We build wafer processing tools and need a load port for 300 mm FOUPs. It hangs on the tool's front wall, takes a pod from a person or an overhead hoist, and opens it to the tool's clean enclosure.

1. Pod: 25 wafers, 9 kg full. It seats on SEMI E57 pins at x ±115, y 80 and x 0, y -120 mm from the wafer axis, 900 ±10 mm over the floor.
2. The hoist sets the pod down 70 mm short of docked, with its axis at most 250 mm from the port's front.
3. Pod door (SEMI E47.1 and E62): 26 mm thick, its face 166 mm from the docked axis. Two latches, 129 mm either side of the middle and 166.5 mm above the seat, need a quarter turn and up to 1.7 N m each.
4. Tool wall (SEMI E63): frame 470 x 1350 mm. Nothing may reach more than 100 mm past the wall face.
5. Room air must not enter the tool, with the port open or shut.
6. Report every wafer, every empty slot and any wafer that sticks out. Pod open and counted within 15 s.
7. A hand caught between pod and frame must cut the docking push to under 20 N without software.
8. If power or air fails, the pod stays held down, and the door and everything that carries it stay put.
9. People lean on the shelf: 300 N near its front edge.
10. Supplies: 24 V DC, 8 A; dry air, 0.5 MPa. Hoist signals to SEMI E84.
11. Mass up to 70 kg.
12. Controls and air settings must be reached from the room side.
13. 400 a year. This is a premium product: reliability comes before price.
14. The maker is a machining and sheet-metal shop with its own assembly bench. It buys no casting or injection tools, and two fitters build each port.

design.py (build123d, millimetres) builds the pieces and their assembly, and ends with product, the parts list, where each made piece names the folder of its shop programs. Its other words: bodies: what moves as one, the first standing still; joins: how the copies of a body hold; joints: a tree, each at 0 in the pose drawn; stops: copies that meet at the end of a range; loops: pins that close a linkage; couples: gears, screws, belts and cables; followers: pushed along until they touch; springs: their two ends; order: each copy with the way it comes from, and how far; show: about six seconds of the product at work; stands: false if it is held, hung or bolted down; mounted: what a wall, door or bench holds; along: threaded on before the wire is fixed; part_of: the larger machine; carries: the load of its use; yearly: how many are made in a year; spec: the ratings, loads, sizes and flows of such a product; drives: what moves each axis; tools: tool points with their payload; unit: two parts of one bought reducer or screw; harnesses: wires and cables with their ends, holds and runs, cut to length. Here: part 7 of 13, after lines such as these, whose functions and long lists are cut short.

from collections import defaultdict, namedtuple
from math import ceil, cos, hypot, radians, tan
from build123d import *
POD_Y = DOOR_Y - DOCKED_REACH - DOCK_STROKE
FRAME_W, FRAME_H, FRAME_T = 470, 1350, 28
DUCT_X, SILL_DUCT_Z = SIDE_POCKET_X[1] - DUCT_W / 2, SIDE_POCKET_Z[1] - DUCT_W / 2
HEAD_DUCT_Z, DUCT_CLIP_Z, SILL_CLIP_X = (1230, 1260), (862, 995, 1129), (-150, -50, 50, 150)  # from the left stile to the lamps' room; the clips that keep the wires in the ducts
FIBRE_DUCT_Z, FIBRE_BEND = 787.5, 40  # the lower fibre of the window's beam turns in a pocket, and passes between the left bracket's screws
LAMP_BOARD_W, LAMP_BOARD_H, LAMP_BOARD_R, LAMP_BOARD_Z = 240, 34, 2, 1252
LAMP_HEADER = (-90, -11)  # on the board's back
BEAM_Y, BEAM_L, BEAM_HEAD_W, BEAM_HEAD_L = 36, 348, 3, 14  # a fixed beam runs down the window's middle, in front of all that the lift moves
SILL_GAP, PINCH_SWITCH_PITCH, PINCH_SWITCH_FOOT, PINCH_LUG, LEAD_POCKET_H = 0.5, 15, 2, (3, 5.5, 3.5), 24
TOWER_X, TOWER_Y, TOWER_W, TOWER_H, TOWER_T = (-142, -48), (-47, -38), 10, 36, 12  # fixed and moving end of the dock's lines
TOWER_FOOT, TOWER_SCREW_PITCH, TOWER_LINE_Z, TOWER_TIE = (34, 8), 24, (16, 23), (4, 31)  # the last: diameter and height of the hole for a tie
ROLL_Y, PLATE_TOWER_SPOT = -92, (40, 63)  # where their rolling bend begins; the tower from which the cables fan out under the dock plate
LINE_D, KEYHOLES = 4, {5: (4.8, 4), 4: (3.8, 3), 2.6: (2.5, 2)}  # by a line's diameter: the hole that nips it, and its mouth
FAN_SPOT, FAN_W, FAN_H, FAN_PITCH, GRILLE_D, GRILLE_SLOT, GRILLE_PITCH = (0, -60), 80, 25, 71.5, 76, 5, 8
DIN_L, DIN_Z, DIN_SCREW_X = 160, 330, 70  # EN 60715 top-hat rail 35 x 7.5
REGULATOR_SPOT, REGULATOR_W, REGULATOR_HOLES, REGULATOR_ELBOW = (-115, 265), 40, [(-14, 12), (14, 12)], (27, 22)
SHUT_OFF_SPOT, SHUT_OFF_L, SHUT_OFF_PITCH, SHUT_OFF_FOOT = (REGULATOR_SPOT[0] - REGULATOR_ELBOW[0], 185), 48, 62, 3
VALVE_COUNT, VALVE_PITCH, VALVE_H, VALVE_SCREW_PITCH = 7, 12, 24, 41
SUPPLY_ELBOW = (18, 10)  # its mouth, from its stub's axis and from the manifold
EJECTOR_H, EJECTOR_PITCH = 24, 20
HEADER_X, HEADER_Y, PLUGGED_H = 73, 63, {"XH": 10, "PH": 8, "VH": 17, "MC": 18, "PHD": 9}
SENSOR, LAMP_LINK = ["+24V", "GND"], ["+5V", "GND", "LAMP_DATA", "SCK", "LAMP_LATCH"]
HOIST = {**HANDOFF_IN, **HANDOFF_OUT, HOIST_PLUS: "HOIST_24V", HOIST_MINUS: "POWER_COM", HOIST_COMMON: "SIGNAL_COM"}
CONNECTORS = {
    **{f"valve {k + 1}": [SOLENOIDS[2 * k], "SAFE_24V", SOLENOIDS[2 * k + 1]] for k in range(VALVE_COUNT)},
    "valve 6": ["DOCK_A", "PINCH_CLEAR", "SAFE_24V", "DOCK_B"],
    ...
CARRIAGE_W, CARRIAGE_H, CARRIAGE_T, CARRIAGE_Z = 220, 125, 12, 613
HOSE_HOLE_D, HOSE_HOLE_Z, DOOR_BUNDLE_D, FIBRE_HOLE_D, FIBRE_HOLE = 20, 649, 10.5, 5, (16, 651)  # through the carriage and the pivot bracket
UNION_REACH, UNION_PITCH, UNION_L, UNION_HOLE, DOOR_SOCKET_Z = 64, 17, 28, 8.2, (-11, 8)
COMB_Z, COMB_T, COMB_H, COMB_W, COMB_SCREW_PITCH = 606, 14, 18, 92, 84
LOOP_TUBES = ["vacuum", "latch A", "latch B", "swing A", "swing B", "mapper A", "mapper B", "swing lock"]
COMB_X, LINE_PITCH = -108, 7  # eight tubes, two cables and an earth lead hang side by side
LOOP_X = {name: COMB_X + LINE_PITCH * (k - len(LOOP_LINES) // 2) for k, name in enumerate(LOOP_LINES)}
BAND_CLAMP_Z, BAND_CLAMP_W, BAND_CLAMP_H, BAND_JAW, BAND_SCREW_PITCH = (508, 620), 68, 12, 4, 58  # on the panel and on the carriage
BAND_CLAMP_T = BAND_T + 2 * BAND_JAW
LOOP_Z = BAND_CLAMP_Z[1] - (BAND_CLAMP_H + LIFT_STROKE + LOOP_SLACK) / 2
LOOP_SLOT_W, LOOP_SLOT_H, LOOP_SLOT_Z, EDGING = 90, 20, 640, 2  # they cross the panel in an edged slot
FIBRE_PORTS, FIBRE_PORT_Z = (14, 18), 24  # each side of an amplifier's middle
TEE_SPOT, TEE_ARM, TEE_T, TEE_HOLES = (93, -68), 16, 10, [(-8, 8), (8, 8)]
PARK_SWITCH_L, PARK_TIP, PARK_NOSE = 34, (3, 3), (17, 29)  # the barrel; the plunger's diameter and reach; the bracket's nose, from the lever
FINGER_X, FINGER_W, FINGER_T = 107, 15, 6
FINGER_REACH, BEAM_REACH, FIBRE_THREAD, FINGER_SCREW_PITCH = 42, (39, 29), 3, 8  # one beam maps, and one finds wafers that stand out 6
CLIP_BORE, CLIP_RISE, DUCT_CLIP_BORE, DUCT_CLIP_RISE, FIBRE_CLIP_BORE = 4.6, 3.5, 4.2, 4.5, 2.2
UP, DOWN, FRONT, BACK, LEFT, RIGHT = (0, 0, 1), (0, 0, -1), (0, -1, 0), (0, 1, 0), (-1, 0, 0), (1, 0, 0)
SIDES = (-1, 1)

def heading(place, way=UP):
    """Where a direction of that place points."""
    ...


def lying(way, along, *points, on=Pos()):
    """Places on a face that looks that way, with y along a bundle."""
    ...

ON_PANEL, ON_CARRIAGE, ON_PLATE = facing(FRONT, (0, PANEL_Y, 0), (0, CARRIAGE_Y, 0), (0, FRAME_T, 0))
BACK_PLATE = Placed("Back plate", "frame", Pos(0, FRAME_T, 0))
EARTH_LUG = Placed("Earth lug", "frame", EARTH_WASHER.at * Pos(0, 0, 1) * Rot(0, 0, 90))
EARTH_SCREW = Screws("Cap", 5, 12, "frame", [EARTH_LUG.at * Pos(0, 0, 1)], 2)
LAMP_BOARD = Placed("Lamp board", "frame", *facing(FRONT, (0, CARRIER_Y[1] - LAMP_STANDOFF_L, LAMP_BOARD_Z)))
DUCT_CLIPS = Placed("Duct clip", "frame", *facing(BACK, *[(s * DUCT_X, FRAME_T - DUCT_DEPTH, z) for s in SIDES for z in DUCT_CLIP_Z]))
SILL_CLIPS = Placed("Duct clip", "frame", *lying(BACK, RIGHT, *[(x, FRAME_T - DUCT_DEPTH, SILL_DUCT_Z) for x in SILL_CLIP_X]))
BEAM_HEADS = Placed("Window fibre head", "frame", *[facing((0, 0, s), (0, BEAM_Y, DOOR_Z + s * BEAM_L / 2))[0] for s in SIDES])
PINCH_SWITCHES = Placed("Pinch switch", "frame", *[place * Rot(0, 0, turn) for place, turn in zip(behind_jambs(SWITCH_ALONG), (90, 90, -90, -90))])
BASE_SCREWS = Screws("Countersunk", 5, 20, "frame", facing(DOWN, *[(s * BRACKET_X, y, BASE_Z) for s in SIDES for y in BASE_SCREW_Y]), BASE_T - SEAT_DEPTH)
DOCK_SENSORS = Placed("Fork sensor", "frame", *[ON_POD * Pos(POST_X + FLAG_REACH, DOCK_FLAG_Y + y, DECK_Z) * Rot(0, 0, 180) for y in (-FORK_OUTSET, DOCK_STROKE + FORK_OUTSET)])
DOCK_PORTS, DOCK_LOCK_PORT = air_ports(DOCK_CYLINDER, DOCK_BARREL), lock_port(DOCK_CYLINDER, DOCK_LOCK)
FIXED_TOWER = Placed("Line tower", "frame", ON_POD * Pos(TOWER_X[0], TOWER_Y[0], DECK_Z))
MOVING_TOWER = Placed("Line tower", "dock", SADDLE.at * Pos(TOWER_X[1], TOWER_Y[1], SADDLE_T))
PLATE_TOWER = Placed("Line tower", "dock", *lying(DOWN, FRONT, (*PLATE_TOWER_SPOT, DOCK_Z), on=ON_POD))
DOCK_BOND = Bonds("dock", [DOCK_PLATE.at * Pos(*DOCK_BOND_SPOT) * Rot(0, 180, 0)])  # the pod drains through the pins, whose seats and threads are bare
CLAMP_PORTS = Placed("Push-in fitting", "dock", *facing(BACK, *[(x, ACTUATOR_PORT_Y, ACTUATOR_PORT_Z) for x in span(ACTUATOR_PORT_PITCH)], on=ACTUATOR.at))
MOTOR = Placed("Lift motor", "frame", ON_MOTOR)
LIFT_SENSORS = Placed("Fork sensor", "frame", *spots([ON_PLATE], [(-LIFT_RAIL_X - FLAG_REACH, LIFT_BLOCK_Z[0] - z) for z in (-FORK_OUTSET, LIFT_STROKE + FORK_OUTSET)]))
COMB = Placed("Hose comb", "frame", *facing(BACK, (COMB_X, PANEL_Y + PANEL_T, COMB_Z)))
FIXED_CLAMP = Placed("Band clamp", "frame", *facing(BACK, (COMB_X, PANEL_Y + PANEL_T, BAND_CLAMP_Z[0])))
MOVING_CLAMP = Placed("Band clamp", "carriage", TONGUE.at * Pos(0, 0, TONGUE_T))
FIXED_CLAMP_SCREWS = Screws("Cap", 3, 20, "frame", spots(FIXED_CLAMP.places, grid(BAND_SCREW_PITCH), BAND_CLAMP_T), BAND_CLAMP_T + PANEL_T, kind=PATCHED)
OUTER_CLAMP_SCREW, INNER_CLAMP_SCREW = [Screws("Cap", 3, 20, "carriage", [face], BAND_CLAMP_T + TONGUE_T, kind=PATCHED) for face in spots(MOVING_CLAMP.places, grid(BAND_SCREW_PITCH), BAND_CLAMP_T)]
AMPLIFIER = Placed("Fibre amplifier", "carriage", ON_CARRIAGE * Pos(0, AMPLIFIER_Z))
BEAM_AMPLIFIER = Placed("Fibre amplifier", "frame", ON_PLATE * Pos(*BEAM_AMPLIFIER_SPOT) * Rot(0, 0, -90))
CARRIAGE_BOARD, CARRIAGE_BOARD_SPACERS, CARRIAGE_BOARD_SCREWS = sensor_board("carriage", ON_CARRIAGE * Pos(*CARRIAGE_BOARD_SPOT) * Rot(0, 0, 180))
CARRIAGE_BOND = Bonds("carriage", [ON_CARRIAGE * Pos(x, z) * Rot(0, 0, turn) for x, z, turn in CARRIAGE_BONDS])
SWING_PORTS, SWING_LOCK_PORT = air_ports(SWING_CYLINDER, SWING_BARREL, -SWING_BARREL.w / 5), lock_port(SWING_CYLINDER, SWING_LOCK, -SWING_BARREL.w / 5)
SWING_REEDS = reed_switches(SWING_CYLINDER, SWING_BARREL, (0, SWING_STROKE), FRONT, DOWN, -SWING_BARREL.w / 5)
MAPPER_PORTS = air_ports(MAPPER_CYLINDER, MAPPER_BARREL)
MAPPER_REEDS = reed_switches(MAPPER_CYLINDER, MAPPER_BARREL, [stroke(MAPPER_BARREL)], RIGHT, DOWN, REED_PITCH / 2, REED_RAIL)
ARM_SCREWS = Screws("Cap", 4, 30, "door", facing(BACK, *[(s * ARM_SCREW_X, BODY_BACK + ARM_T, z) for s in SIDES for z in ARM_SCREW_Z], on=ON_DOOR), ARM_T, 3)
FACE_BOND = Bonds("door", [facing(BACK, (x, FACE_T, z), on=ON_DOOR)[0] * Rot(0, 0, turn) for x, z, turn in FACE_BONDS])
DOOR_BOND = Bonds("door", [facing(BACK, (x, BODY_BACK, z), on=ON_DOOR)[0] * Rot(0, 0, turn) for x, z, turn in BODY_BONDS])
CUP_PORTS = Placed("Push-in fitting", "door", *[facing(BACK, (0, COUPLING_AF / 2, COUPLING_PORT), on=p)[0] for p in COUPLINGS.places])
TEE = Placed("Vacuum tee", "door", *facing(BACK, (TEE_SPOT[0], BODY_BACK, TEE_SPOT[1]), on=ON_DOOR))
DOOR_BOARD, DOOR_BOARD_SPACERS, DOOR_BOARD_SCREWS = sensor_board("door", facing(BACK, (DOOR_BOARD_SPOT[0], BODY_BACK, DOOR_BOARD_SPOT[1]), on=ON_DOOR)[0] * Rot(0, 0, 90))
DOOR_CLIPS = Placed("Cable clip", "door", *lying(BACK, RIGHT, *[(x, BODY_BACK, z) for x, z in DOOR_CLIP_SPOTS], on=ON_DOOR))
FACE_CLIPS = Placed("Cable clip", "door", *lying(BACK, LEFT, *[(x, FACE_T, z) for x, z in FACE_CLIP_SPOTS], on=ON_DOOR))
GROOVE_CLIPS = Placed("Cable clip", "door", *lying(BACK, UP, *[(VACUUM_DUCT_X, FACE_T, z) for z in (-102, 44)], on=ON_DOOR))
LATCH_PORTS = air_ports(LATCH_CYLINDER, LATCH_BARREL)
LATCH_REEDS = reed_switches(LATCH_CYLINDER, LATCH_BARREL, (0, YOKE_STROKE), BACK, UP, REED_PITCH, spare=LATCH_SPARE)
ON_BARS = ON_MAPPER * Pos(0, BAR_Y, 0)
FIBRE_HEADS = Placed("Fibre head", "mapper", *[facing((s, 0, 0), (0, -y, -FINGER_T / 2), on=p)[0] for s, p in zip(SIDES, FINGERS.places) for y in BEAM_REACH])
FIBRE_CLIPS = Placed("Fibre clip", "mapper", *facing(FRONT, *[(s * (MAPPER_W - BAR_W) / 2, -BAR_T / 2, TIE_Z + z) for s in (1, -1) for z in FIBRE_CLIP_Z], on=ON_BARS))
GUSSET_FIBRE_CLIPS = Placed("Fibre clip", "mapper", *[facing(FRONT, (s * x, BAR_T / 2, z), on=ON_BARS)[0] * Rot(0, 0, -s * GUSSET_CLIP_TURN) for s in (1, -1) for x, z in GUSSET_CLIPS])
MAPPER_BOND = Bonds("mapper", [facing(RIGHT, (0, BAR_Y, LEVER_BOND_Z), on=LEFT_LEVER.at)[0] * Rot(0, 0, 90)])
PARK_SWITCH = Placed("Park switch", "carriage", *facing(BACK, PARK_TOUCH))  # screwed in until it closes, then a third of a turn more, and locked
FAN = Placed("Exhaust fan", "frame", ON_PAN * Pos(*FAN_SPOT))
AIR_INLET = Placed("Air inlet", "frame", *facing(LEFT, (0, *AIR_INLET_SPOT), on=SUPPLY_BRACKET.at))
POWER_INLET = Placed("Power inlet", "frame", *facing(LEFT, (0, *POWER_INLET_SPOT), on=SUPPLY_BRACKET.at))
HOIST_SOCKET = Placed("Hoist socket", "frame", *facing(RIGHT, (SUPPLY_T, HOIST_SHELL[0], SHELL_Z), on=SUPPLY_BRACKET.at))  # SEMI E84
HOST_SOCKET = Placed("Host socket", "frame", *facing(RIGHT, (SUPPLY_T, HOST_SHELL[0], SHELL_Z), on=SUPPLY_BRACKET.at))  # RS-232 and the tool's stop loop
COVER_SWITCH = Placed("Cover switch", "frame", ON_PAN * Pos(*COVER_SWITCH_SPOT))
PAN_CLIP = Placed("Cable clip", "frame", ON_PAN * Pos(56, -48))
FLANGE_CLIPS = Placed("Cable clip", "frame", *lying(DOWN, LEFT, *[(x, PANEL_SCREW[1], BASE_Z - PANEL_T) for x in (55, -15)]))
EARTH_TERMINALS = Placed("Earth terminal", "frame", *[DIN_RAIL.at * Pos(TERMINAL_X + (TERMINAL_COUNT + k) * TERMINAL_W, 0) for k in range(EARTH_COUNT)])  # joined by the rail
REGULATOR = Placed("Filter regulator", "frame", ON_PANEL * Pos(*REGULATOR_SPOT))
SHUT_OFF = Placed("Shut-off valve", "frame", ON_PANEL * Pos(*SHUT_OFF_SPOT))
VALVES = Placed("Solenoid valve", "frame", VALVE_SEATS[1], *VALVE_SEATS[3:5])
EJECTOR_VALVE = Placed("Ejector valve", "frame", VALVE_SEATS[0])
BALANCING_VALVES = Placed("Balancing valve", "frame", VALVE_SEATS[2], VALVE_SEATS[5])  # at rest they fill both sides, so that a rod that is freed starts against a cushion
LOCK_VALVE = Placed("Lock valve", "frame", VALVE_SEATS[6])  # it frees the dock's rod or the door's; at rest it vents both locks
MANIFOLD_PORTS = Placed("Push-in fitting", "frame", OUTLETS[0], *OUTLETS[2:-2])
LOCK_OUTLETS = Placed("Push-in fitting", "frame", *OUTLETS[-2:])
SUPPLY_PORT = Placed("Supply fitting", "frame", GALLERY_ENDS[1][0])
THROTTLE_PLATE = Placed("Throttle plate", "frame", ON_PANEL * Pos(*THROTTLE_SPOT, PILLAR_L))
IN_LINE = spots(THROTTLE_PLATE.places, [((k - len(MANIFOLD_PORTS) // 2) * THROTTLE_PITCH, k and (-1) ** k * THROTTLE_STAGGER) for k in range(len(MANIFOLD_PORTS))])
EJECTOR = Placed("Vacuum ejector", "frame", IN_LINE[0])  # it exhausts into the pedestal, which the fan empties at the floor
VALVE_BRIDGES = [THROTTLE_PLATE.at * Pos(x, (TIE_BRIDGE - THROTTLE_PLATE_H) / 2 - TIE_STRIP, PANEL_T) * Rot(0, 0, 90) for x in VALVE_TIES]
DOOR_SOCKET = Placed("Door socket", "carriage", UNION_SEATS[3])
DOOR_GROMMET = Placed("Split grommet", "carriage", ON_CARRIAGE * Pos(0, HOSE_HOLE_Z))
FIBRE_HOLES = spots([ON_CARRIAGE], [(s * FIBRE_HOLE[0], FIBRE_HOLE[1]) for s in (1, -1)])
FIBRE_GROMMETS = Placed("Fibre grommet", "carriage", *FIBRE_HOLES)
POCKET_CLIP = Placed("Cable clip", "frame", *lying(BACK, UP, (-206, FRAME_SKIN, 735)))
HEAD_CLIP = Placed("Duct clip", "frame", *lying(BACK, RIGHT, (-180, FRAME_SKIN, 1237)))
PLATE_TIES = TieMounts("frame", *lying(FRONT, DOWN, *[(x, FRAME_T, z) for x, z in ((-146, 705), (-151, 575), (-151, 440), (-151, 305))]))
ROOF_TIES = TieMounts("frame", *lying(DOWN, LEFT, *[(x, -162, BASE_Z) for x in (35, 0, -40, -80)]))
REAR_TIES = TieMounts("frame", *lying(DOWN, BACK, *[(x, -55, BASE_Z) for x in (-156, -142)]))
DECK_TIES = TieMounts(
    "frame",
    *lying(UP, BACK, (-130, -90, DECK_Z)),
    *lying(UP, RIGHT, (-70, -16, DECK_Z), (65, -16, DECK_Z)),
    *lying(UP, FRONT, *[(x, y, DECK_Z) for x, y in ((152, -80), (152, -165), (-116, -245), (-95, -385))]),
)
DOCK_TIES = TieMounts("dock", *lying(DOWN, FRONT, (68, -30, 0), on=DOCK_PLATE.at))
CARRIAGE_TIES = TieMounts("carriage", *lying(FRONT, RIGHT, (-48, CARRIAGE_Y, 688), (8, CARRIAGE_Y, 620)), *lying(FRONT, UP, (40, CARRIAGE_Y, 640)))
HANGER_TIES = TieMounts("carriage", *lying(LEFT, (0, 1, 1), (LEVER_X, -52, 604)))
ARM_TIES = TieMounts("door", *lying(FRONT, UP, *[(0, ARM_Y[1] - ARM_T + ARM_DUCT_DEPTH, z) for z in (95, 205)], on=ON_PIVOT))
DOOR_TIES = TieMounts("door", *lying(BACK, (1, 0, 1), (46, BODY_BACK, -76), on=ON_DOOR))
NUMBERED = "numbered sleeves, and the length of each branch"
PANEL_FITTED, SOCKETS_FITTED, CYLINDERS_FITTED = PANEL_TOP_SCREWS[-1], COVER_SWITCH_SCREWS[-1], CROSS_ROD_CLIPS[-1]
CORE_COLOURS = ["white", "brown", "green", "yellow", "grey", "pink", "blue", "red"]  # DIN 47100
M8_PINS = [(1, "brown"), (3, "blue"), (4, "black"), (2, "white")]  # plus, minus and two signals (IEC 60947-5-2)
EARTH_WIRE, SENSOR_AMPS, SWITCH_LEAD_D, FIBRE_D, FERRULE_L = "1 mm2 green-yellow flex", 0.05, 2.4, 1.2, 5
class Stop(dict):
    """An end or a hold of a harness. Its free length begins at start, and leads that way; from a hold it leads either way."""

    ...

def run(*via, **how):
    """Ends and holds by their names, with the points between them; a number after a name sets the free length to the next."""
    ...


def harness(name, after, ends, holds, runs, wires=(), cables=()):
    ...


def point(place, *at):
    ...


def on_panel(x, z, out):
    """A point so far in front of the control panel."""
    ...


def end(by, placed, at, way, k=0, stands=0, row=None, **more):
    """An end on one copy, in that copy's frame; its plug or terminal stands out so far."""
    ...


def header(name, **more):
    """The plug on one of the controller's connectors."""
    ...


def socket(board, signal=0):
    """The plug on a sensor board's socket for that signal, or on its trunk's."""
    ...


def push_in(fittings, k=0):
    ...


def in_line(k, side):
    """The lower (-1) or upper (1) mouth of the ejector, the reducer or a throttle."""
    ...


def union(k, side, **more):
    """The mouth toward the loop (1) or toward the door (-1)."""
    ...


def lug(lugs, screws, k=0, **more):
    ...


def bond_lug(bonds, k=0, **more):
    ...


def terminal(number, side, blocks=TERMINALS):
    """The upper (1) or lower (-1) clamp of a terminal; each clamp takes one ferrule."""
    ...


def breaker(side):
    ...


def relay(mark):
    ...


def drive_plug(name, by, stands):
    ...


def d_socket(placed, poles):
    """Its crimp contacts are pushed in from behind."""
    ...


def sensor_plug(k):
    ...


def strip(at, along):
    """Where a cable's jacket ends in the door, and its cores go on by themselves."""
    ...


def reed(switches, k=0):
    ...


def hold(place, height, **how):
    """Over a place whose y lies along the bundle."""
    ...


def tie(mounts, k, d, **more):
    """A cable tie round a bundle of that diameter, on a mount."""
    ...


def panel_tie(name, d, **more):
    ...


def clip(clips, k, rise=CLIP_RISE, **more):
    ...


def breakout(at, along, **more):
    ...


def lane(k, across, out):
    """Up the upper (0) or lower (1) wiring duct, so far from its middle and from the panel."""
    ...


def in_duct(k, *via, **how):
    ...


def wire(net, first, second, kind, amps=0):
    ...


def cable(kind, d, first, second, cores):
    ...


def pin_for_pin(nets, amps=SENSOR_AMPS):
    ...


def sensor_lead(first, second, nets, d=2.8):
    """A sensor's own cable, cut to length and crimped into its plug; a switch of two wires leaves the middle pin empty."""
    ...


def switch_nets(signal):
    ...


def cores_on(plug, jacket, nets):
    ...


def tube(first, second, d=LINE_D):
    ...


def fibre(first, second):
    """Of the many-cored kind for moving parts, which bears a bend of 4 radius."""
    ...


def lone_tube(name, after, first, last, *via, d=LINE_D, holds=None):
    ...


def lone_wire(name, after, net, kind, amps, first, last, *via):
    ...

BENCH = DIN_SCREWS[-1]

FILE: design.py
harness(
    "Controller feed",
    BENCH,
    {"power": header("power"), "plus": terminal(3, 1), "minus": terminal(5, 1), "safe": terminal(8, 1)},
    {"fork": breakout(on_panel(37, 422, 22), UP)},
    [in_duct(0, "fork", lane(0, -3, 22)[1], on_panel(52, 574, 34), on_panel(80, 596, 44), "power", cover="ties"), *[run("fork", name) for name in ("plus", "minus", "safe")]],
    [wire("INLET", "power.1", "plus", "1 mm2 red", 0.8), wire("GND", "power.2", "minus", "1 mm2 blue", 1), wire("SAFE_INLET", "power.3", "safe", "1 mm2 orange", 0.2)],
)
harness(
    "Drive feed",
    BENCH,
    {"drive": drive_plug("supply", "pluggable 5.08 3", 10), "minus": terminal(6, 1), "safe": terminal(7, 1), "earth": terminal(3, 1, EARTH_TERMINALS)},
    {"fork": breakout(on_panel(72, 394, 34), (1, 0, 0.8))},
    [run("fork", name) for name in ("drive", "earth")] + [run("fork", on_panel(40, 383, 36), "minus"), run("fork", on_panel(44, 378, 34), "safe")],
    [wire("SAFE_INLET", "drive.1", "safe", "1.5 mm2 orange", 5.3), wire("GND", "drive.2", "minus", "1.5 mm2 blue", 5.3), wire("PE", "drive.3", "earth", "1.5 mm2 green-yellow")],
)
RELAY_MARKS = ("23", "24", "S12")
harness(
    "Relay signals",
    BENCH,
    {"relay": header("relay"), **{mark: relay(mark) for mark in RELAY_MARKS}, "loop": terminal(9, 1)},
    {"fork": breakout(on_panel(28, 418, 34), UP)},
    [in_duct(0, "fork", *lane(0, -12, 34), on_panel(42, 574, 44), on_panel(66, 596, 44), "relay", cover="ties"), *[run("fork", name) for name in RELAY_MARKS], run("fork", on_panel(39, 388, 27), "loop")],
    [wire(net, f"relay.{k + 1}", name, "0.5 mm2 violet", 0.05) for k, (net, name) in enumerate(zip(CONNECTORS["relay"], (*RELAY_MARKS, "loop")))],
)
harness(
    "Servo link",
    BENCH,
    {"servo": header("servo"), "drive": drive_plug("link", "JST XH 7", 3)},
    {},
    [run("servo", on_panel(127, 606, 48), "drive")],
    cables=[cable("7x0.14 screened cable", 4.8, "servo", "drive", pin_for_pin(CONNECTORS["servo"]))],
)
VALVE_NAMES = [f"valve {k + 1}" for k in range(VALVE_COUNT)]
VALVE_COPIES = [(EJECTOR_VALVE, 0), (VALVES, 0), (BALANCING_VALVES, 0), (VALVES, 1), (VALVES, 2), (BALANCING_VALVES, 1), (LOCK_VALVE, 0)]
harness(
    "Valve loom",
    BENCH,
    {f"{name} plug": header(name) for name in VALVE_NAMES}
    | {name: end(f"JST PH {len(CONNECTORS[name])}", valves, (0, 50, 14), BACK, k, 2, UP, keyed=NUMBERED) for name, (valves, k) in zip(VALVE_NAMES, VALVE_COPIES)},
    {"fork": breakout(on_panel(14, 574, 44), (0.2, 0, 1)), **{f"tie {k + 1}": hold(VALVE_BRIDGES[k], d / 2, tie=THROTTLE_PLATE[0]) for k, d in enumerate((6.4, 5.4, 4.4))}},
    [*[run(f"{name} plug", "fork") for name in VALVE_NAMES], run("fork", "tie 1", "tie 2", "tie 3"), *[run(f"tie {k}", name) for k, name in zip((3, 3, 3, 2, 2, 1, 1), VALVE_NAMES)]],
    [wire(net, f"{name} plug.{k + 1}", f"{name}.{k + 1}", "AWG26 " + {"A": "black", "B": "white"}.get(net[-1], "red"), 0.02) for name in VALVE_NAMES for k, net in enumerate(CONNECTORS[name])],
)
harness(
    "Pressure switch",
    BENCH,
    {"plug": header("pressure"), "switch": end("lead", REGULATOR, (0, 7, REGULATOR_W + 5), BACK)},
    {"duct": panel_tie("pressure top", 3.2), "tie": panel_tie("pressure", 3.2)},
    [run("plug", on_panel(98, 592, 32), on_panel(66, 583, 8), "duct"), in_duct(0, "duct", lane(0, -16, 18)[0], on_panel(0, 403, 8), "tie"), run("tie", on_panel(-98, 335, 38), "switch")],
    cables=[sensor_lead("plug", "switch", CONNECTORS["pressure"])],
)
harness(
    "Vacuum switch",
    BENCH,
    {"plug": header("vacuum"), "switch": end("lead", EJECTOR, (5, 11, 3 - EJECTOR_H), RIGHT)},
    {"tie": panel_tie("vacuum", 3.2)},
    [run("plug", on_panel(-35, 615, 32), on_panel(-48, 608, 16), on_panel(-66, 597, 4), "tie", "switch")],
    cables=[sensor_lead("plug", "switch", CONNECTORS["vacuum"])],
)
SHUT_OFF_IN, SHUT_OFF_OUT = [end("fitting", SHUT_OFF, (0, s * SHUT_OFF_L / 2, REGULATOR_W / 2), (0, s, 0)) for s in SIDES]
REGULATOR_IN, REGULATOR_OUT = [end("fitting", REGULATOR, (s * REGULATOR_ELBOW[0], s * REGULATOR_ELBOW[1], REGULATOR_W / 2), (0, s, 0)) for s in SIDES]
lone_tube("Air to regulator", BENCH, SHUT_OFF_OUT, REGULATOR_IN, d=6)
lone_tube("Air to manifold", BENCH, REGULATOR_OUT, end("fitting", SUPPLY_PORT, (-SUPPLY_ELBOW[0], 0, SUPPLY_ELBOW[1]), LEFT), on_panel(-80, 345, 20), on_panel(-57, 380, 21), d=6)

for k in range(len(IN_LINE)):
    lone_tube(f"Outlet {k + 1}", BENCH, push_in(MANIFOLD_PORTS, k), in_line(k, -1))

# From the sockets on the floor pan
harness(
    "Supply",
    SOCKETS_FITTED,
    {"inlet": end("ferrule", POWER_INLET, (0, 0, 20), UP, stands=FERRULE_L, row=BACK, pitch=4.2), "breaker": breaker(-1), "minus": terminal(6, -1), "earth": terminal(1, -1, EARTH_TERMINALS)},
    {"tie 1": panel_tie("inlet", 7.6), "tie 2": panel_tie("supply", 7.6), "fork": breakout(on_panel(28, 238, 12), UP)},
    [
        run("inlet", (-112, -196, 48), (-116, -160, 44), (-98, -128, 50), "tie 1", "tie 2", cover="braid"),
        in_duct(1, "tie 2", on_panel(18, 82, 6), lane(1, -12, 12)[0], "fork", cover="braid"),
        run("fork", on_panel(12, 251, 11), on_panel(-25, 254, 15), "breaker"),
        run("fork", "minus"),
        run("fork", "earth"),
    ],
    [wire("SUPPLY", "inlet.1", "breaker", "1.5 mm2 red", 6.3), wire("GND", "inlet.2", "minus", "1.5 mm2 blue", 6.3), wire("PE", "inlet.3", "earth", "1.5 mm2 green-yellow")],
)
harness(
    "Frame earth",
    PANEL_FITTED,
    {"frame": lug(EARTH_LUG, EARTH_SCREW), "earth": terminal(2, -1, EARTH_TERMINALS)},
    {"clip": clip(PAN_CLIP, 0), "duct": panel_tie("frame earth", 4)},
    [run("frame", (60, -14, 48), "clip", on_panel(56, 68, 0), on_panel(56, 88, 9), "duct"), in_duct(1, "duct", lane(1, 12, 4)[0], lane(1, 1, 6)[1], "earth")],
    [wire("PE", "frame", "earth", "2.5 mm2 green-yellow")],
)
harness(
    "Cover switch",
    SOCKETS_FITTED,
    {"switch": end("spade 2.8", COVER_SWITCH, (0, 8, 5), BACK, stands=12, row=RIGHT, pitch=8), "S11": relay("S11"), "loop": terminal(9, -1)},
    {"tie": panel_tie("cover switch", 5), "fork": breakout(on_panel(36, 240, 33), UP)},
    [
        run("switch", (30, -150, 39), on_panel(25, 42, 9), "tie", cover="sleeve"),
        in_duct(1, "tie", on_panel(30, 84, 24), lane(1, -4, 33)[0], "fork", cover="sleeve"),
        run("fork", on_panel(15, 250, 52), on_panel(-15, 258, 58), "S11"),
        run("fork", "loop"),
    ],
    [wire("STOP_FEED", "switch.1", "S11", "0.5 mm2 violet", 0.05), wire("STOP_LOOP_B", "switch.2", "loop", "0.5 mm2 violet", 0.05)],
)
HOST_PINS = (2, 3, 5, 4, 9)  # RS-232 as on a modem, and the stop loop
harness(
    "Interface",
    SOCKETS_FITTED,
    {"hoist plug": header("hoist"), "host plug": header("host"), "hoist": d_socket(HOIST_SOCKET, 25), "host": d_socket(HOST_SOCKET, 9)},
    {name: panel_tie(name, 12) for name in ("drive 1", "drive 2", "rail", "duct", "sockets")} | {"board": panel_tie("host", 12)},
    [
        run("hoist plug", on_panel(138, 660, 60), on_panel(152, 615, 20), "board"),
        run("host plug", on_panel(138, 695, 46), on_panel(154, 630, 10), "board"),
        run("board", on_panel(96, 574, 10), "drive 1", "drive 2", on_panel(73, DIN_Z + 10, 17), "rail", cover="ties"),
        in_duct(1, "rail", lane(1, 12, 18)[1], lane(1, 4, 20)[0], "duct", cover="ties"),
        run("duct", "sockets", cover="ties"),
        run("sockets", (-102, -135, 116), (-122, -172, 108), (-104, -207, 98), "hoist"),
        run("sockets", (-82, -122, 125), (-106, -140, 116), (-96, -162, 99), "host"),
    ],
    cables=[
        cable("26x0.08 cable", 7.5, "hoist plug", "hoist", [(net, pin, pin, "grey", 0.1) for pin, net in HOIST.items()]),
        cable("5x0.14 screened cable", 4.4, "host plug", "host", [(net, k + 1, HOST_PINS[k], CORE_COLOURS[k], 0.05) for k, net in enumerate(CONNECTORS["host"])]),
    ],
)
lone_tube("Air supply", SOCKETS_FITTED, end("fitting", AIR_INLET, (0, 0, 20), UP), SHUT_OFF_IN, (-130, -160, 85), d=6)

# Motor and fan
MOTOR_CORES = [("U", "red", 5.5), ("V", "white", 5.5), ("W", "black", 5.5), ("PE", "green-yellow", 0), ("BRAKE_PLUS", "brown", 0.3), ("BRAKE_MINUS", "blue", 0.3)]
harness(
    "Motor",
    PANEL_FITTED,
    {"drive": drive_plug("motor", "pluggable 5.08 6", 10), "motor": end("lead", MOTOR, (4, -30, 94), FRONT)},
    {},
    [run("motor", on_panel(140, 338, 28), "drive")],
    cables=[cable("6x0.75 screened cable", 7.5, "drive", "motor", [(net, k + 1, k + 1, colour, amps) for k, (net, colour, amps) in enumerate(MOTOR_CORES)])],
)
harness(
    "Encoder",
    PANEL_FITTED,
    {"drive": drive_plug("encoder", "Micro-Fit 2x4", 8), "motor": end("lead", MOTOR, (-5, -30, 94), FRONT)},
    {},
    [run("motor", on_panel(122, 334, 24), "drive")],
    cables=[cable("8x0.14 screened cable, twisted pairs", 5.5, "drive", "motor", pin_for_pin([f"ENCODER_{line}" for line in ("5V", "0V", "A+", "A-", "B+", "B-", "Z+", "Z-")]))],
)
FAN_PLUG, FAN_WIRES = on_panel(76, 156, 5), list(zip(CONNECTORS["fan"], ("AWG26 red", "AWG26 black")))
harness(
    "Fan",
    PANEL_FITTED,
    {"fan": end("lead", FAN, (FAN_W / 2, 0, 12), RIGHT), "plug": Stop(FAN_PLUG + Vector(DOWN) * 12, DOWN, by="JST SM 2", at=FAN_PLUG, out=DOWN, row=RIGHT, mates="Fan extension.socket")},
    {"tie": panel_tie("fan", 3)},
    [run("fan", (60, -80, 56), on_panel(63, 70, 0), on_panel(70, 88, 14), "tie", "plug", cover="sleeve")],
    [wire(net, f"plug.{k + 1}", f"fan.{k + 1}", kind, 0.1) for k, (net, kind) in enumerate(FAN_WIRES)],
)
harness(
    "Fan extension",
    BENCH,
    {"plug": header("fan"), "socket": Stop(FAN_PLUG + Vector(UP) * 12, UP, by="JST SM 2", at=FAN_PLUG, out=UP, row=RIGHT, mates="Fan.plug")},
    {"duct": panel_tie("fan top", 3)} | {name: panel_tie(name, 3) for name in ("fan lead 1", "fan lead 2", "fan plug")},
    [
        run("plug", on_panel(121, 604, 30), on_panel(108, 589, 16), on_panel(76, 582, 3), "duct", cover="sleeve"),
        in_duct(0, "duct", lane(0, 11, 4)[1], lane(0, 16, 6)[0], "fan lead 1", cover="sleeve"),
        run("fan lead 1", on_panel(84, DIN_Z, 3), "fan lead 2", "fan plug", cover="sleeve", dressed=True),
        run("fan plug", "socket", cover="sleeve"),
    ],
    [wire(net, f"plug.{k + 1}", f"socket.{k + 1}", kind, 0.1) for k, (net, kind) in enumerate(FAN_WIRES)],
)


# The lift's loop. Its lines pass the panel's slot and the comb one by one; between the clamps they are a bonded band, which rolls between liner and tongue.
BAND_CLAMPED = OUTER_CLAMP_SCREW[0]
BAND_CLAMPS = {
    name: hold(clamp.at, BAND_CLAMP_T / 2, by=clamp[0], row=LEFT, after=screw)
    for name, clamp, screw in (("fixed clamp", FIXED_CLAMP, FIXED_CLAMP_SCREWS[-1]), ("moving clamp", MOVING_CLAMP, BAND_CLAMPED))
}
BAND_FRONT, BAND_BACK = [clamp.start.Y for clamp in BAND_CLAMPS.values()]
BAND_R = (BAND_BACK - BAND_FRONT) / 2


def from_throttle(k, line):
    return in_line(k, 1), on_panel((LOOP_X[line] + IN_LINE[k].position.X) / 2, LOOP_SLOT_Z - 17, 25)


def to_band(line):
    """From the slot down to the fixed clamp; every other line lies a little further from the panel."""
    x, y = (LOOP_X[line] + COMB_X) / 2, BAND_FRONT + LINE_D * (list(LOOP_X).index(line) % 2)
    return on_panel(LOOP_X[line], LOOP_SLOT_Z, 2), f"{line} comb", (x, y, (COMB_Z + BAND_CLAMP_Z[0]) / 2), "fixed clamp"


LOOP_FEEDS = {  # each line's end on the panel, and its way to the slot
    **{line: from_throttle(k, line) for k, line in enumerate(LOOP_TUBES[:-1])},
    "swing lock": (push_in(LOCK_OUTLETS, 1), on_panel(-70, 520, 4), "lock tie", on_panel(-87, 622, 19)),
    "door": (header("door"), on_panel(-46, 632, 40), on_panel(-82, 636, 26)),
    "carriage": (header("carriage"), on_panel(-50, 653, 42), on_panel(-74, 646, 22)),
}
LOOP_TAILS = {  # its way over the carriage, and its end there
    "vacuum": ((-128, -42, 698), union(0, 1)),
    "latch A": ((-122, -42, 686), union(1, 1)),
    "door": ((-118, -56, 700), end("solder", DOOR_SOCKET, (0, 0, DOOR_SOCKET_Z[1]), UP, stands=1, row=RIGHT, pitch=1.5)),
    "latch B": ((-115, -54, 682), union(2, 1)),
    "swing A": ((-72, -42, 680), (-22, -62, 640), push_in(SWING_PORTS, 0)),
    "swing B": ((-68, -29, 677), (-24, -36, 640), push_in(SWING_PORTS, 1)),
    "mapper A": ((-94, -46, 657), (-45, -82, 636), (15, -84, 612), push_in(MAPPER_PORTS, 0)),
    "mapper B": ((-84, -34, 652), (-42, -72, 633), (10, -68, 620), (32, -26, 600), push_in(MAPPER_PORTS, 1)),
    "swing lock": ((-56, -21, 666), (-23, -24, 636), push_in(SWING_LOCK_PORT)),
    "carriage": ((-84, -16, 674), "tie", (-8, -22, 687), (24, -44, 685), socket(CARRIAGE_BOARD)),
    "earth": ((-82, -13, 662), bond_lug(CARRIAGE_BOND)),
}
for *_, tail in LOOP_TAILS.values():
    tail["after"] = BAND_CLAMPED
harness(
    "Lift loop",
    BENCH,
    {f"{line} feed": way[0] for line, way in LOOP_FEEDS.items()} | {"earth feed": terminal(1, 1, EARTH_TERMINALS)} | {line: way[-1] for line, way in LOOP_TAILS.items()},
    {f"{line} comb": hold(COMB.at * Pos(x - COMB_X, 0), COMB_T / 2, by=COMB[0]) for line, x in LOOP_X.items()}
    | BAND_CLAMPS
    | {"earth tie": panel_tie("earth", 3), "top tie": panel_tie("earth top", 3), "lock tie": panel_tie("swing lock", 4.4), "tie": tie(CARRIAGE_TIES, 0, 5.2, after=BAND_CLAMPED)},
    [
        *[run(f"{line} feed", *way[1:], *to_band(line)) for line, way in LOOP_FEEDS.items()],
        in_duct(0, "earth feed", on_panel(40, 390, 14), lane(0, -12, 10)[0], lane(0, -14, 5)[1], "earth tie"),
        run("earth tie", "top tie", on_panel(-62, 608, 8), on_panel(-70, 628, 14), *to_band("earth")),
        run("fixed clamp", (COMB_X, BAND_FRONT, LOOP_Z), (COMB_X, BAND_FRONT + BAND_R, LOOP_Z - BAND_R), (COMB_X, BAND_BACK, LOOP_Z), "moving clamp", cover="bonded"),
        *[run("moving clamp", *way[:-1], line) for line, way in LOOP_TAILS.items()],
    ],
    [wire("PE", "earth feed", "earth", EARTH_WIRE)],
    [
        cable("8x0.14 robot cable", 4.9, "carriage feed", "carriage", pin_for_pin([*SENSOR, *[f"{net}>SIGNAL_{k + 1}" for k, net in enumerate(CONNECTORS["carriage"][2:])]], 0.15)),
        cable("4x0.14 robot cable", 3.9, "door feed", "door", [(net, k + 1, *M8_PINS[k], SENSOR_AMPS) for k, net in enumerate(CONNECTORS["door"])]),
        *[tube(f"{line} feed", line) for line in reversed(LOOP_TUBES)],
    ],
)

# On the carriage
CARRIAGE_SWITCHES = {"park": end("lead", PARK_SWITCH, (0, 0, -PARK_TIP[1] - PARK_SWITCH_L), DOWN), "mapper in": reed(MAPPER_REEDS), "door open": reed(SWING_REEDS), "door shut": reed(SWING_REEDS, 1)}
harness(
    "Carriage switches",
    CYLINDERS_FITTED,
    CARRIAGE_SWITCHES | {f"{name} plug": socket(CARRIAGE_BOARD, k + 1) for k, name in enumerate(CARRIAGE_SWITCHES)},
    {"foot": tie(CARRIAGE_TIES, 1, 2.8), "board": tie(CARRIAGE_TIES, 2, 6), "hanger": tie(HANGER_TIES, 0, 5.4)},
    [
        run("park", (-46, 0, 545), (-32, -14, 580), (-20, -13, 612), "foot", "board"),
        run("mapper in", (49, -55, 541), (45, -67, 560), (43, -66, 584), "hanger"),
        run("door open", (12, -78, 579), (27, -90, 582), (41, -72, 588), "hanger"),
        run("door shut", (6, -78, 579), (25, -95, 583), (42, -75, 588), "hanger"),
        run("hanger", (40, -23, 619), "board"),
        run("board", (33, -38, 664), "park plug"),
        run("board", (42, -38, 664), "mapper in plug"),
        run("board", (51, -38, 664), "door open plug"),
        run("board", (37, -34, 662), (33, -40, 682), "door shut plug"),
    ],
    cables=[sensor_lead(f"{name} plug", name, switch_nets(k + 1), SWITCH_LEAD_D) for k, name in enumerate(CARRIAGE_SWITCHES)],
)
for k, name in enumerate(("Protrusion signal", "Wafer signal")):
    harness(
        name,
        CYLINDERS_FITTED,
        {"plug": socket(CARRIAGE_BOARD, 5 + k), "amplifier": end("lead", AMPLIFIER, (23, 8 * k - 2, 26), RIGHT)},
        {},
        [run("amplifier", (41 + 11 * k, -39, 709 + 3 * k), "plug")],
        cables=[sensor_lead("plug", "amplifier", ["FUSED", "GND", f"SIGNAL_{5 + k}"])],
    )
lone_wire("Mapper earth", CYLINDERS_FITTED, "PE", EARTH_WIRE, 0, bond_lug(CARRIAGE_BOND, 2), bond_lug(MAPPER_BOND), (-40, 0, 590), (-41, 26, 579))
for side, s, name in ((0, 1, "Right fibres"), (1, -1, "Left fibres")):
    clips = [clip(GUSSET_FIBRE_CLIPS, 2 * side + k, FIBRE_CLIP_BORE / 2) for k in range(2)] + [clip(FIBRE_CLIPS, 3 * side + k, FIBRE_CLIP_BORE / 2) for k in range(3)]
    clips = {f"clip {k + 1}": one for k, one in enumerate(clips)}
    harness(
        name,
        CYLINDERS_FITTED,
        {f"port {k + 1}": end("fitting", AMPLIFIER, (s * x, -10, FIBRE_PORT_Z), FRONT) for k, x in enumerate(FIBRE_PORTS)}
        | {f"head {k + 1}": end("lead", FIBRE_HEADS, (0, 0, FINGER_W / 2 + 2), UP, s + 1 + k) for k in range(2)},
        {"grommet": hold(FIBRE_HOLES[side] * Pos(0, 0, -CARRIAGE_T / 2) * Rot(90, 0, 0), 0, by=FIBRE_GROMMETS[side]), **clips},
        [
            *[run(f"port {k + 1}", (s * x, -39, 678), "grommet") for k, x in enumerate(FIBRE_PORTS)],
            run("grommet", (s * FIBRE_HOLE[0], 15, FIBRE_HOLE[1]), (s * 27, 40, 653), (s * 52, 57, 672), *clips),
            *[run("clip 5", point(ON_BARS, s * 193, -14, 548), point(ON_BARS, s * 160, 6 - y, 570), f"head {k + 1}") for k, y in enumerate(BEAM_REACH)],
        ],
        cables=[fibre(f"port {k}", f"head {k}") for k in (1, 2)],
    )

# The door is wired and piped before its cover goes on. Its tail is threaded through the carriage, and plugged at the union bracket.
DOOR_OPEN = ARM_SCREWS[-1]
TEE_MOUTHS = [end("fitting", TEE, Vector(way) * TEE_ARM + Vector(UP) * TEE_T / 2, way) for way in (LEFT, RIGHT, BACK)]
DOOR_TUBES = {"vacuum": TEE_MOUTHS[0], "latch A": push_in(LATCH_PORTS, 0), "latch B": push_in(LATCH_PORTS, 1)}
harness(
    "Door",
    DOOR_OPEN,
    DOOR_TUBES
    | {f"{name} union": union(k, -1, after=CYLINDERS_FITTED) for k, name in enumerate(DOOR_TUBES)}
    | {"plug": end("M8 4", DOOR_SOCKET, (0, 0, DOOR_SOCKET_Z[0]), DOWN, stands=30, after=CYLINDERS_FITTED), "jacket": strip((124, 72, 962), RIGHT), "board": socket(DOOR_BOARD)}
    | {"carriage": bond_lug(CARRIAGE_BOND, 1, after=CYLINDERS_FITTED), "face": bond_lug(FACE_BOND)},
    {
        "tail": breakout((0, -22, HOSE_HOLE_Z), BACK),
        "grommet": hold(DOOR_GROMMET.at * Pos(0, 0, -CARRIAGE_T / 2) * Rot(90, 0, 0), 0, by=DOOR_GROMMET[0], after=DOOR_GROMMET[0]),
        "tie 1": tie(ARM_TIES, 0, DOOR_BUNDLE_D),
        "tie 2": tie(ARM_TIES, 1, DOOR_BUNDLE_D),
        "fork": breakout((0, 60, 884), UP),
        "tie 3": tie(DOOR_TIES, 0, 8),
    },
    [
        run("vacuum union", (-12, -60, 700), (-2, -50, 660), "tail"),
        run("latch A union", (-18, -60, 690), (-5, -48, 659), "tail"),
        run("latch B union", (-18, -72, 688), (-4, -52, 656), "tail"),
        run("plug", (0, -72, 700), (2, -54, 657), "tail"),
        run("carriage", (-39, -23, 733), (-30, -42, 715), (-6, -45, 668), "tail"),
        run("tail", "grommet", (0, 26, HOSE_HOLE_Z), (0, 48, 657), (0, 57, 682), "tie 1", "tie 2", "fork", cover="ties"),
        run("fork", (19, 59, 910), "tie 3", "vacuum"),
        run("fork", (-19, 59, 900), (-100, 65, 898), (-127, 66, 910), "latch A"),
        run("fork", (-19, 59, 905), (-62, 64, 906), "latch B"),
        run("fork", (-19, 57, 912), (-42, 54, 916), "face"),
        run("tie 3", (85, 69, 963), "jacket", (147, 78, 964), "board"),
    ],
    [wire("PE", "carriage", "face", EARTH_WIRE), *cores_on("board", "jacket", [*SENSOR, "SIGNAL_1>LATCHED", "SIGNAL_2>UNLATCHED"])],
    [
        *[tube(f"{name} union", name) for name in DOOR_TUBES],
        cable("4x0.14 robot cable", 3.9, "jacket", "plug", [(net, k + 1, *M8_PINS[k], SENSOR_AMPS) for k, net in enumerate(CONNECTORS["door"])]),
    ],
)
LATCH_SWITCHES = list(enumerate(("latched", "unlatched")))
harness(
    "Latch switches",
    DOOR_OPEN,
    {name: reed(LATCH_REEDS, k) for k, name in LATCH_SWITCHES}
    | {f"{name} jacket": strip((122, 63, 971 + 5 * k), (1, 0.5, -0.3)) for k, name in LATCH_SWITCHES}
    | {f"{name} plug": socket(DOOR_BOARD, k + 1) for k, name in LATCH_SWITCHES},
    {f"clip {k + 1}": clip(DOOR_CLIPS, k) for k in range(3)},
    [
        run("latched", (-64, 63, 982), "clip 1"),
        run("unlatched", "clip 1", "clip 2", "clip 3"),
        *[run("clip 3", f"{name} jacket", (138, 75, 959 + 11 * k), f"{name} plug") for k, name in LATCH_SWITCHES],
    ],
    [core for k, name in LATCH_SWITCHES for core in cores_on(f"{name} plug", f"{name} jacket", switch_nets(k + 1))],
    [sensor_lead(f"{name} jacket", name, switch_nets(k + 1), SWITCH_LEAD_D) for k, name in LATCH_SWITCHES],
)
lone_wire("Door body earth", DOOR_OPEN, "PE", EARTH_WIRE, 0, bond_lug(FACE_BOND, 1), bond_lug(DOOR_BOND), (-136, 55, 899))
lone_tube("Lower cup tube", DOOR_OPEN, TEE_MOUTHS[1], push_in(CUP_PORTS, 1), (127, 57, 943), (110, 53, 925))
CUP_CLIPS = {f"clip {2 * n + k + 1}": clip(clips, k) for n, clips in enumerate((GROOVE_CLIPS, FACE_CLIPS)) for k in range(2)}
lone_tube("Upper cup tube", DOOR_OPEN, TEE_MOUTHS[2], push_in(CUP_PORTS, 0), (94, 60, 922), (120, 52, 900), *CUP_CLIPS, holds=CUP_CLIPS)


# The stage. Cables and clamp tubes roll in a level bend between the towers; a bight behind the clamp lets the dock plate be lifted and unplugged.
def towers(height, suffix="", how="by"):
    return {name + suffix: hold(tower.at, height, **{how: tower[0]}) for name, tower in (("fixed tower", FIXED_TOWER), ("moving tower", MOVING_TOWER))}


def rolling_bend(holds):
    (first, fixed), (last, moving) = holds.items()
    start, finish = [Vector(tower.start.X, POD_Y + ROLL_Y, tower.start.Z) for tower in (fixed, moving)]
    return first, start, (start + finish + Vector(FRONT) * (finish - start).length) / 2, finish, last


DOCK_CABLES = {"placement 1": 3.2, "placement 2": 3.2, "placement 3": 3.2, "presence": 3.5, "clamp": 3.9}
CABLE_TOWERS = towers(TOWER_H + 5.5, how="tie")
harness(
    "Stage",
    PANEL_FITTED,
    {f"{name} plug": header(name) for name in (*DOCK_CABLES, "dock 1", "dock 2")}
    | {name: sensor_plug(k) for k, name in enumerate(DOCK_CABLES)}
    | {f"dock {k + 1}": end("lead", DOCK_SENSORS, (-13, 0, 2), LEFT, k) for k in range(2)}
    | {"earth": terminal(2, 1, EARTH_TERMINALS), "dock plate": bond_lug(DOCK_BOND)},
    {f"roof {k + 1}": tie(ROOF_TIES, k, d) for k, d in enumerate((5.6, 8, 10.4, 11))}
    | {f"deck {k + 1}": tie(DECK_TIES, k, d) for k, d in enumerate((5.6, 5.6, 5.6, 5.6, 3.2))}
    | {"plate 1": hold(PLATE_TOWER.at, TOWER_H + 5.5, tie=PLATE_TOWER[0]), "plate 2": tie(DOCK_TIES, 0, 3.6)}
    | CABLE_TOWERS
    | {"duct": panel_tie("dock earth top", 3), "panel": panel_tie("dock earth", 3), "fork": breakout((-127, -162, 768), (-0.2, 0, 1))},
    [
        *[run(f"{name} plug", f"roof {k}") for name, k in (("dock 2", 1), ("dock 1", 1), ("clamp", 2), ("presence", 2), ("placement 3", 3), ("placement 2", 3), ("placement 1", 3))],
        in_duct(0, "earth", on_panel(46, 390, 14), lane(0, -7, 12)[0], lane(0, -8, 5)[1], "duct"),
        run("duct", on_panel(-26, 594, 4), "panel", on_panel(-46, 695, 4), on_panel(-50, 728, 24), "roof 4"),
        run("roof 1", "roof 2", "roof 3", "roof 4", (-112, -162, 742), "fork"),
        run("fork", (-130, -142, 786), "deck 1", (-116, -32, 766), "deck 2", "deck 3", (132, -32, 766), "deck 4"),
        run("deck 4", (156, -104, 763), "dock 2"),
        run("deck 4", "deck 5", (156, -190, 762), "dock 1"),
        run("fork", (-137, -194, 802), *rolling_bend(CABLE_TOWERS), (-47, -145, 823), (-4, -96, 813), "plate 1", cover="braid"),
        run("plate 1", (24, -160, 808), (-20, -144, 812), "placement 1"),
        run("plate 1", (43, -162, 806), (57, -175, 813), "placement 2"),
        run("plate 1", (60, -195, 828), "plate 2", 76, (54, -258, 826), "placement 3"),
        run("plate 1", "presence"),
        run("plate 1", 84, (46, -166, 804), "clamp"),
        run("plate 1", "dock plate"),
    ],
    [wire("PE", "earth", "dock plate", EARTH_WIRE)],
    [
        *[
            cable(f"{len(CONNECTORS[name])}x0.14 robot cable", d, f"{name} plug", name, [(net, k + 1, *pin, SENSOR_AMPS) for k, (net, pin) in enumerate(zip(CONNECTORS[name], M8_PINS if "GND" in CONNECTORS[name] else M8_PINS[::2]))])
            for name, d in DOCK_CABLES.items()
        ],
        *[sensor_lead(f"dock {k} plug", f"dock {k}", CONNECTORS[f"dock {k}"]) for k in (1, 2)],
    ],
)
STAGE_TUBES = {
    "clamp A": (in_line(7, 1), push_in(CLAMP_PORTS, 0)),
    "clamp B": (in_line(8, 1), push_in(CLAMP_PORTS, 1)),
    "dock A": (in_line(9, 1), push_in(DOCK_PORTS, 0)),
    "dock B": (in_line(10, 1), push_in(DOCK_PORTS, 1)),
    "dock lock": (push_in(LOCK_OUTLETS), push_in(DOCK_LOCK_PORT)),
}
TUBE_TOWERS = [towers(z, f" {line}") for z, line in zip(TOWER_LINE_Z, "AB")]

harness(
    "Stage air",
    PANEL_FITTED,
    {name + suffix: one for name, pair in STAGE_TUBES.items() for suffix, one in zip((" feed", ""), pair)},
    {"gather": breakout(on_panel(-66, 660, 62), (-1, -0.2, 1)), "fork": breakout((-133, -178, 766), (0, -0.6, 1)), "panel": panel_tie("dock lock", 4.4), "deck 1": tie(DECK_TIES, 5, 8.6), "deck 2": tie(DECK_TIES, 6, 4.4)} | TUBE_TOWERS[0] | TUBE_TOWERS[1],
    [
        *[run(f"{name} feed", on_panel(-52 + 9 * k, 622, 45), "gather") for k, name in enumerate(list(STAGE_TUBES)[:4])],
        run("dock lock feed", "panel", on_panel(-56, 585, 16), on_panel(-58, 625, 45), "gather"),
        run("gather", (-120, -174, 712), (-133, -173, 750), "fork", cover="spiral"),
        *[run("fork", (-139, -205, 779 + 6 * k), *rolling_bend(TUBE_TOWERS[k]), (-48, -160, 797 + 6 * k), (-27 + 6 * k, -138 + 7 * k, 794 + 4 * k), f"clamp {line}") for k, line in enumerate("AB")],
        run("fork", (-124, -202, 778), "deck 1", "deck 2", (-76, -428, 772), "dock A"),
        run("deck 1", (-92, -314, 768), "dock B"),
        run("deck 1", (-90, -298, 769), "dock lock"),
    ],
    cables=[tube(f"{name} feed", name) for name in STAGE_TUBES],
)


# The frame's loom is laid in the open ducts, before the back plate shuts them.
def pinch_lug(k, upper):
    """The upper (1) or lower (-1) lug of a pinch switch."""
    (x, reach, height), s = PINCH_LUG, round(heading(PINCH_SWITCHES.places[k], BACK).X)
    return end("solder", PINCH_SWITCHES, (-s * upper * x, reach, height), BACK, k, 1)


def to_pinch_switch(k):
    """From the clips under and over a lower switch, or the one under an upper switch. The leads have a bight in the duct, so that the switch is soldered, and changed, in front of the frame."""
    side, (x, _, z) = ("left", "right")[k // 2], PINCH_SWITCHES.places[k].position
    duct = DUCT_X * x / abs(x)
    yield run(f"{side} {1 + 2 * (k % 2)}", (duct, 16, z), (duct, 20, z + 8), f"switch {k + 1} lower")
    yield run(f"{side} 3", (duct, 17, z + 4), (duct, 22, z + 10), f"switch {k + 1} upper") if k % 2 else run(f"{side} 2", (duct, 20, z + 13), f"switch {k + 1} upper")


def window_fibre(name, k, groove, *tapes):
    """It rises out of its groove, and is taped along the back plate where the frame's ducts will cover it."""
    holds = {f"tape {n + 1}": hold(*lying(FRONT, along, (x, FRAME_T, z)), FIBRE_D / 2, by="tape", on=BACK_PLATE[0]) for n, (x, z, along) in enumerate(tapes)}
    ends = {"head": end("lead", BEAM_HEADS, (0, 0, BEAM_HEAD_L), UP, k), "port": end("fitting", BEAM_AMPLIFIER, (FIBRE_PORTS[k], -10, FIBRE_PORT_Z), FRONT)}
    harness(name, PLATE_TIES.screws[-1], ends, holds, [run("head", *groove, *holds, (-178, 23, ends["port"].start.Z), "port")], cables=[fibre("head", "port")])


SPARE_TURN = [point(ON_PLATE * Pos(-148, LAMP_BOARD_Z) * Rot(0, 0, 30 * k), 0, -15, 14 - k / 2) for k in range(13)]  # it pays out as the lamp carrier is lifted
PINCH_LOOP = ["pinch.1", "switch 1 lower", "switch 1 upper", "switch 2 lower", "switch 2 upper", "switch 4 upper", "switch 4 lower", "switch 3 upper", "switch 3 lower", "pinch.2"]
PINCH_NETS = [CONNECTORS["pinch"][0], "PINCH_1", "PINCH_2", "PINCH_3", CONNECTORS["pinch"][1]]
STILE_CLIPS = [f"{side} {k + 1}" for side in ("left", "right") for k in range(len(DUCT_CLIP_Z))]
SILL_HOLDS = {f"sill {k + 1}": clip(SILL_CLIPS, k, DUCT_CLIP_RISE) for k in range(len(SILL_CLIPS))}
harness(
    "Frame",
    POCKET_CLIP[0],
    {"pinch": header("pinch", after=PANEL_FITTED), "lamps": header("lamps", after=PANEL_FITTED)}
    | {"lamp board": Stop(point(LAMP_BOARD.at, *LAMP_HEADER, -PLUGGED_H["XH"]), BACK, board=LAMP_BOARD[0], ref="J1")}
    | {f"switch {k + 1} {name}": pinch_lug(k, s) for k in range(4) for name, s in zip(("lower", "upper"), SIDES)},
    {f"flange {k + 1}": clip(FLANGE_CLIPS, k, after=PANEL_FITTED) for k in range(2)}
    | {"panel": panel_tie("frame", 5, after=PANEL_FITTED), "roof": tie(REAR_TIES, 0, 5, after=BASE_SCREWS[-1]), "pocket": clip(POCKET_CLIP, 0), "head": clip(HEAD_CLIP, 0, DUCT_CLIP_RISE)}
    | {name: clip(DUCT_CLIPS, k, DUCT_CLIP_RISE) for k, name in enumerate(STILE_CLIPS)}
    | SILL_HOLDS,
    [
        run("pinch", on_panel(80, 735, 34), "flange 1", "flange 2", "panel", cover="sleeve"),
        run("lamps", on_panel(-34, 703, 28), "panel"),
        run("panel", on_panel(-116, 714, 16), on_panel(-134, 711, 0), "roof", (-155, -25, 733), (-153, 2, 713), (-170, 20, 706), (-194, 18, 711), "pocket", cover="sleeve"),
        run("pocket", "left 1", "left 2", "left 3"),
        run("pocket", (-206, 14, 765), (-202, 17, 812), (-180, 18, SILL_DUCT_Z), *SILL_HOLDS, (204, 18, SILL_DUCT_Z - 1), (220, 18, SILL_DUCT_Z + 1), "right 1", "right 2", "right 3"),
        *[one for k in range(len(PINCH_SWITCHES)) for one in to_pinch_switch(k)],
        run("left 3", (-DUCT_X, 19, 1222), (-208, 19, 1237), "head", cover="sleeve"),
        run("head", *SPARE_TURN, (-120, 19, 1236), (-106, 19, 1236), (-97, 24, 1241), "lamp board", cover="sleeve", dressed=True),
    ],
    [
        *[wire(net, *PINCH_LOOP[2 * k : 2 * k + 2], "AWG22 orange", 0.02) for k, net in enumerate(PINCH_NETS)],
        *[wire(net, f"lamps.{k + 1}", f"lamp board.{k + 1}", f"AWG26 {colour}", 0.2) for k, (net, colour) in enumerate(zip(LAMP_LINK, ("red", "black", "white", "yellow", "grey")))],
    ],
)
window_fibre("Lower window fibre", 0, [(0, 28, 818)], (-45, FIBRE_DUCT_Z, LEFT), (-180, FIBRE_DUCT_Z, LEFT), (-218, 740, DOWN))
window_fibre("Upper window fibre", 1, [(0, 27, 1246)], (-40, 1279, LEFT), (-180, 1257, LEFT), *[(-DUCT_X, z, DOWN) for z in range(1210, 700, -120)])
LIFT_SIGNALS = {"lift 1": end("lead", LIFT_SENSORS, (-13, 0, 2), LEFT), "lift 2": end("lead", LIFT_SENSORS, (-13, 0, 2), LEFT, 1), "window": end("lead", BEAM_AMPLIFIER, (-17, 0, 32), UP)}
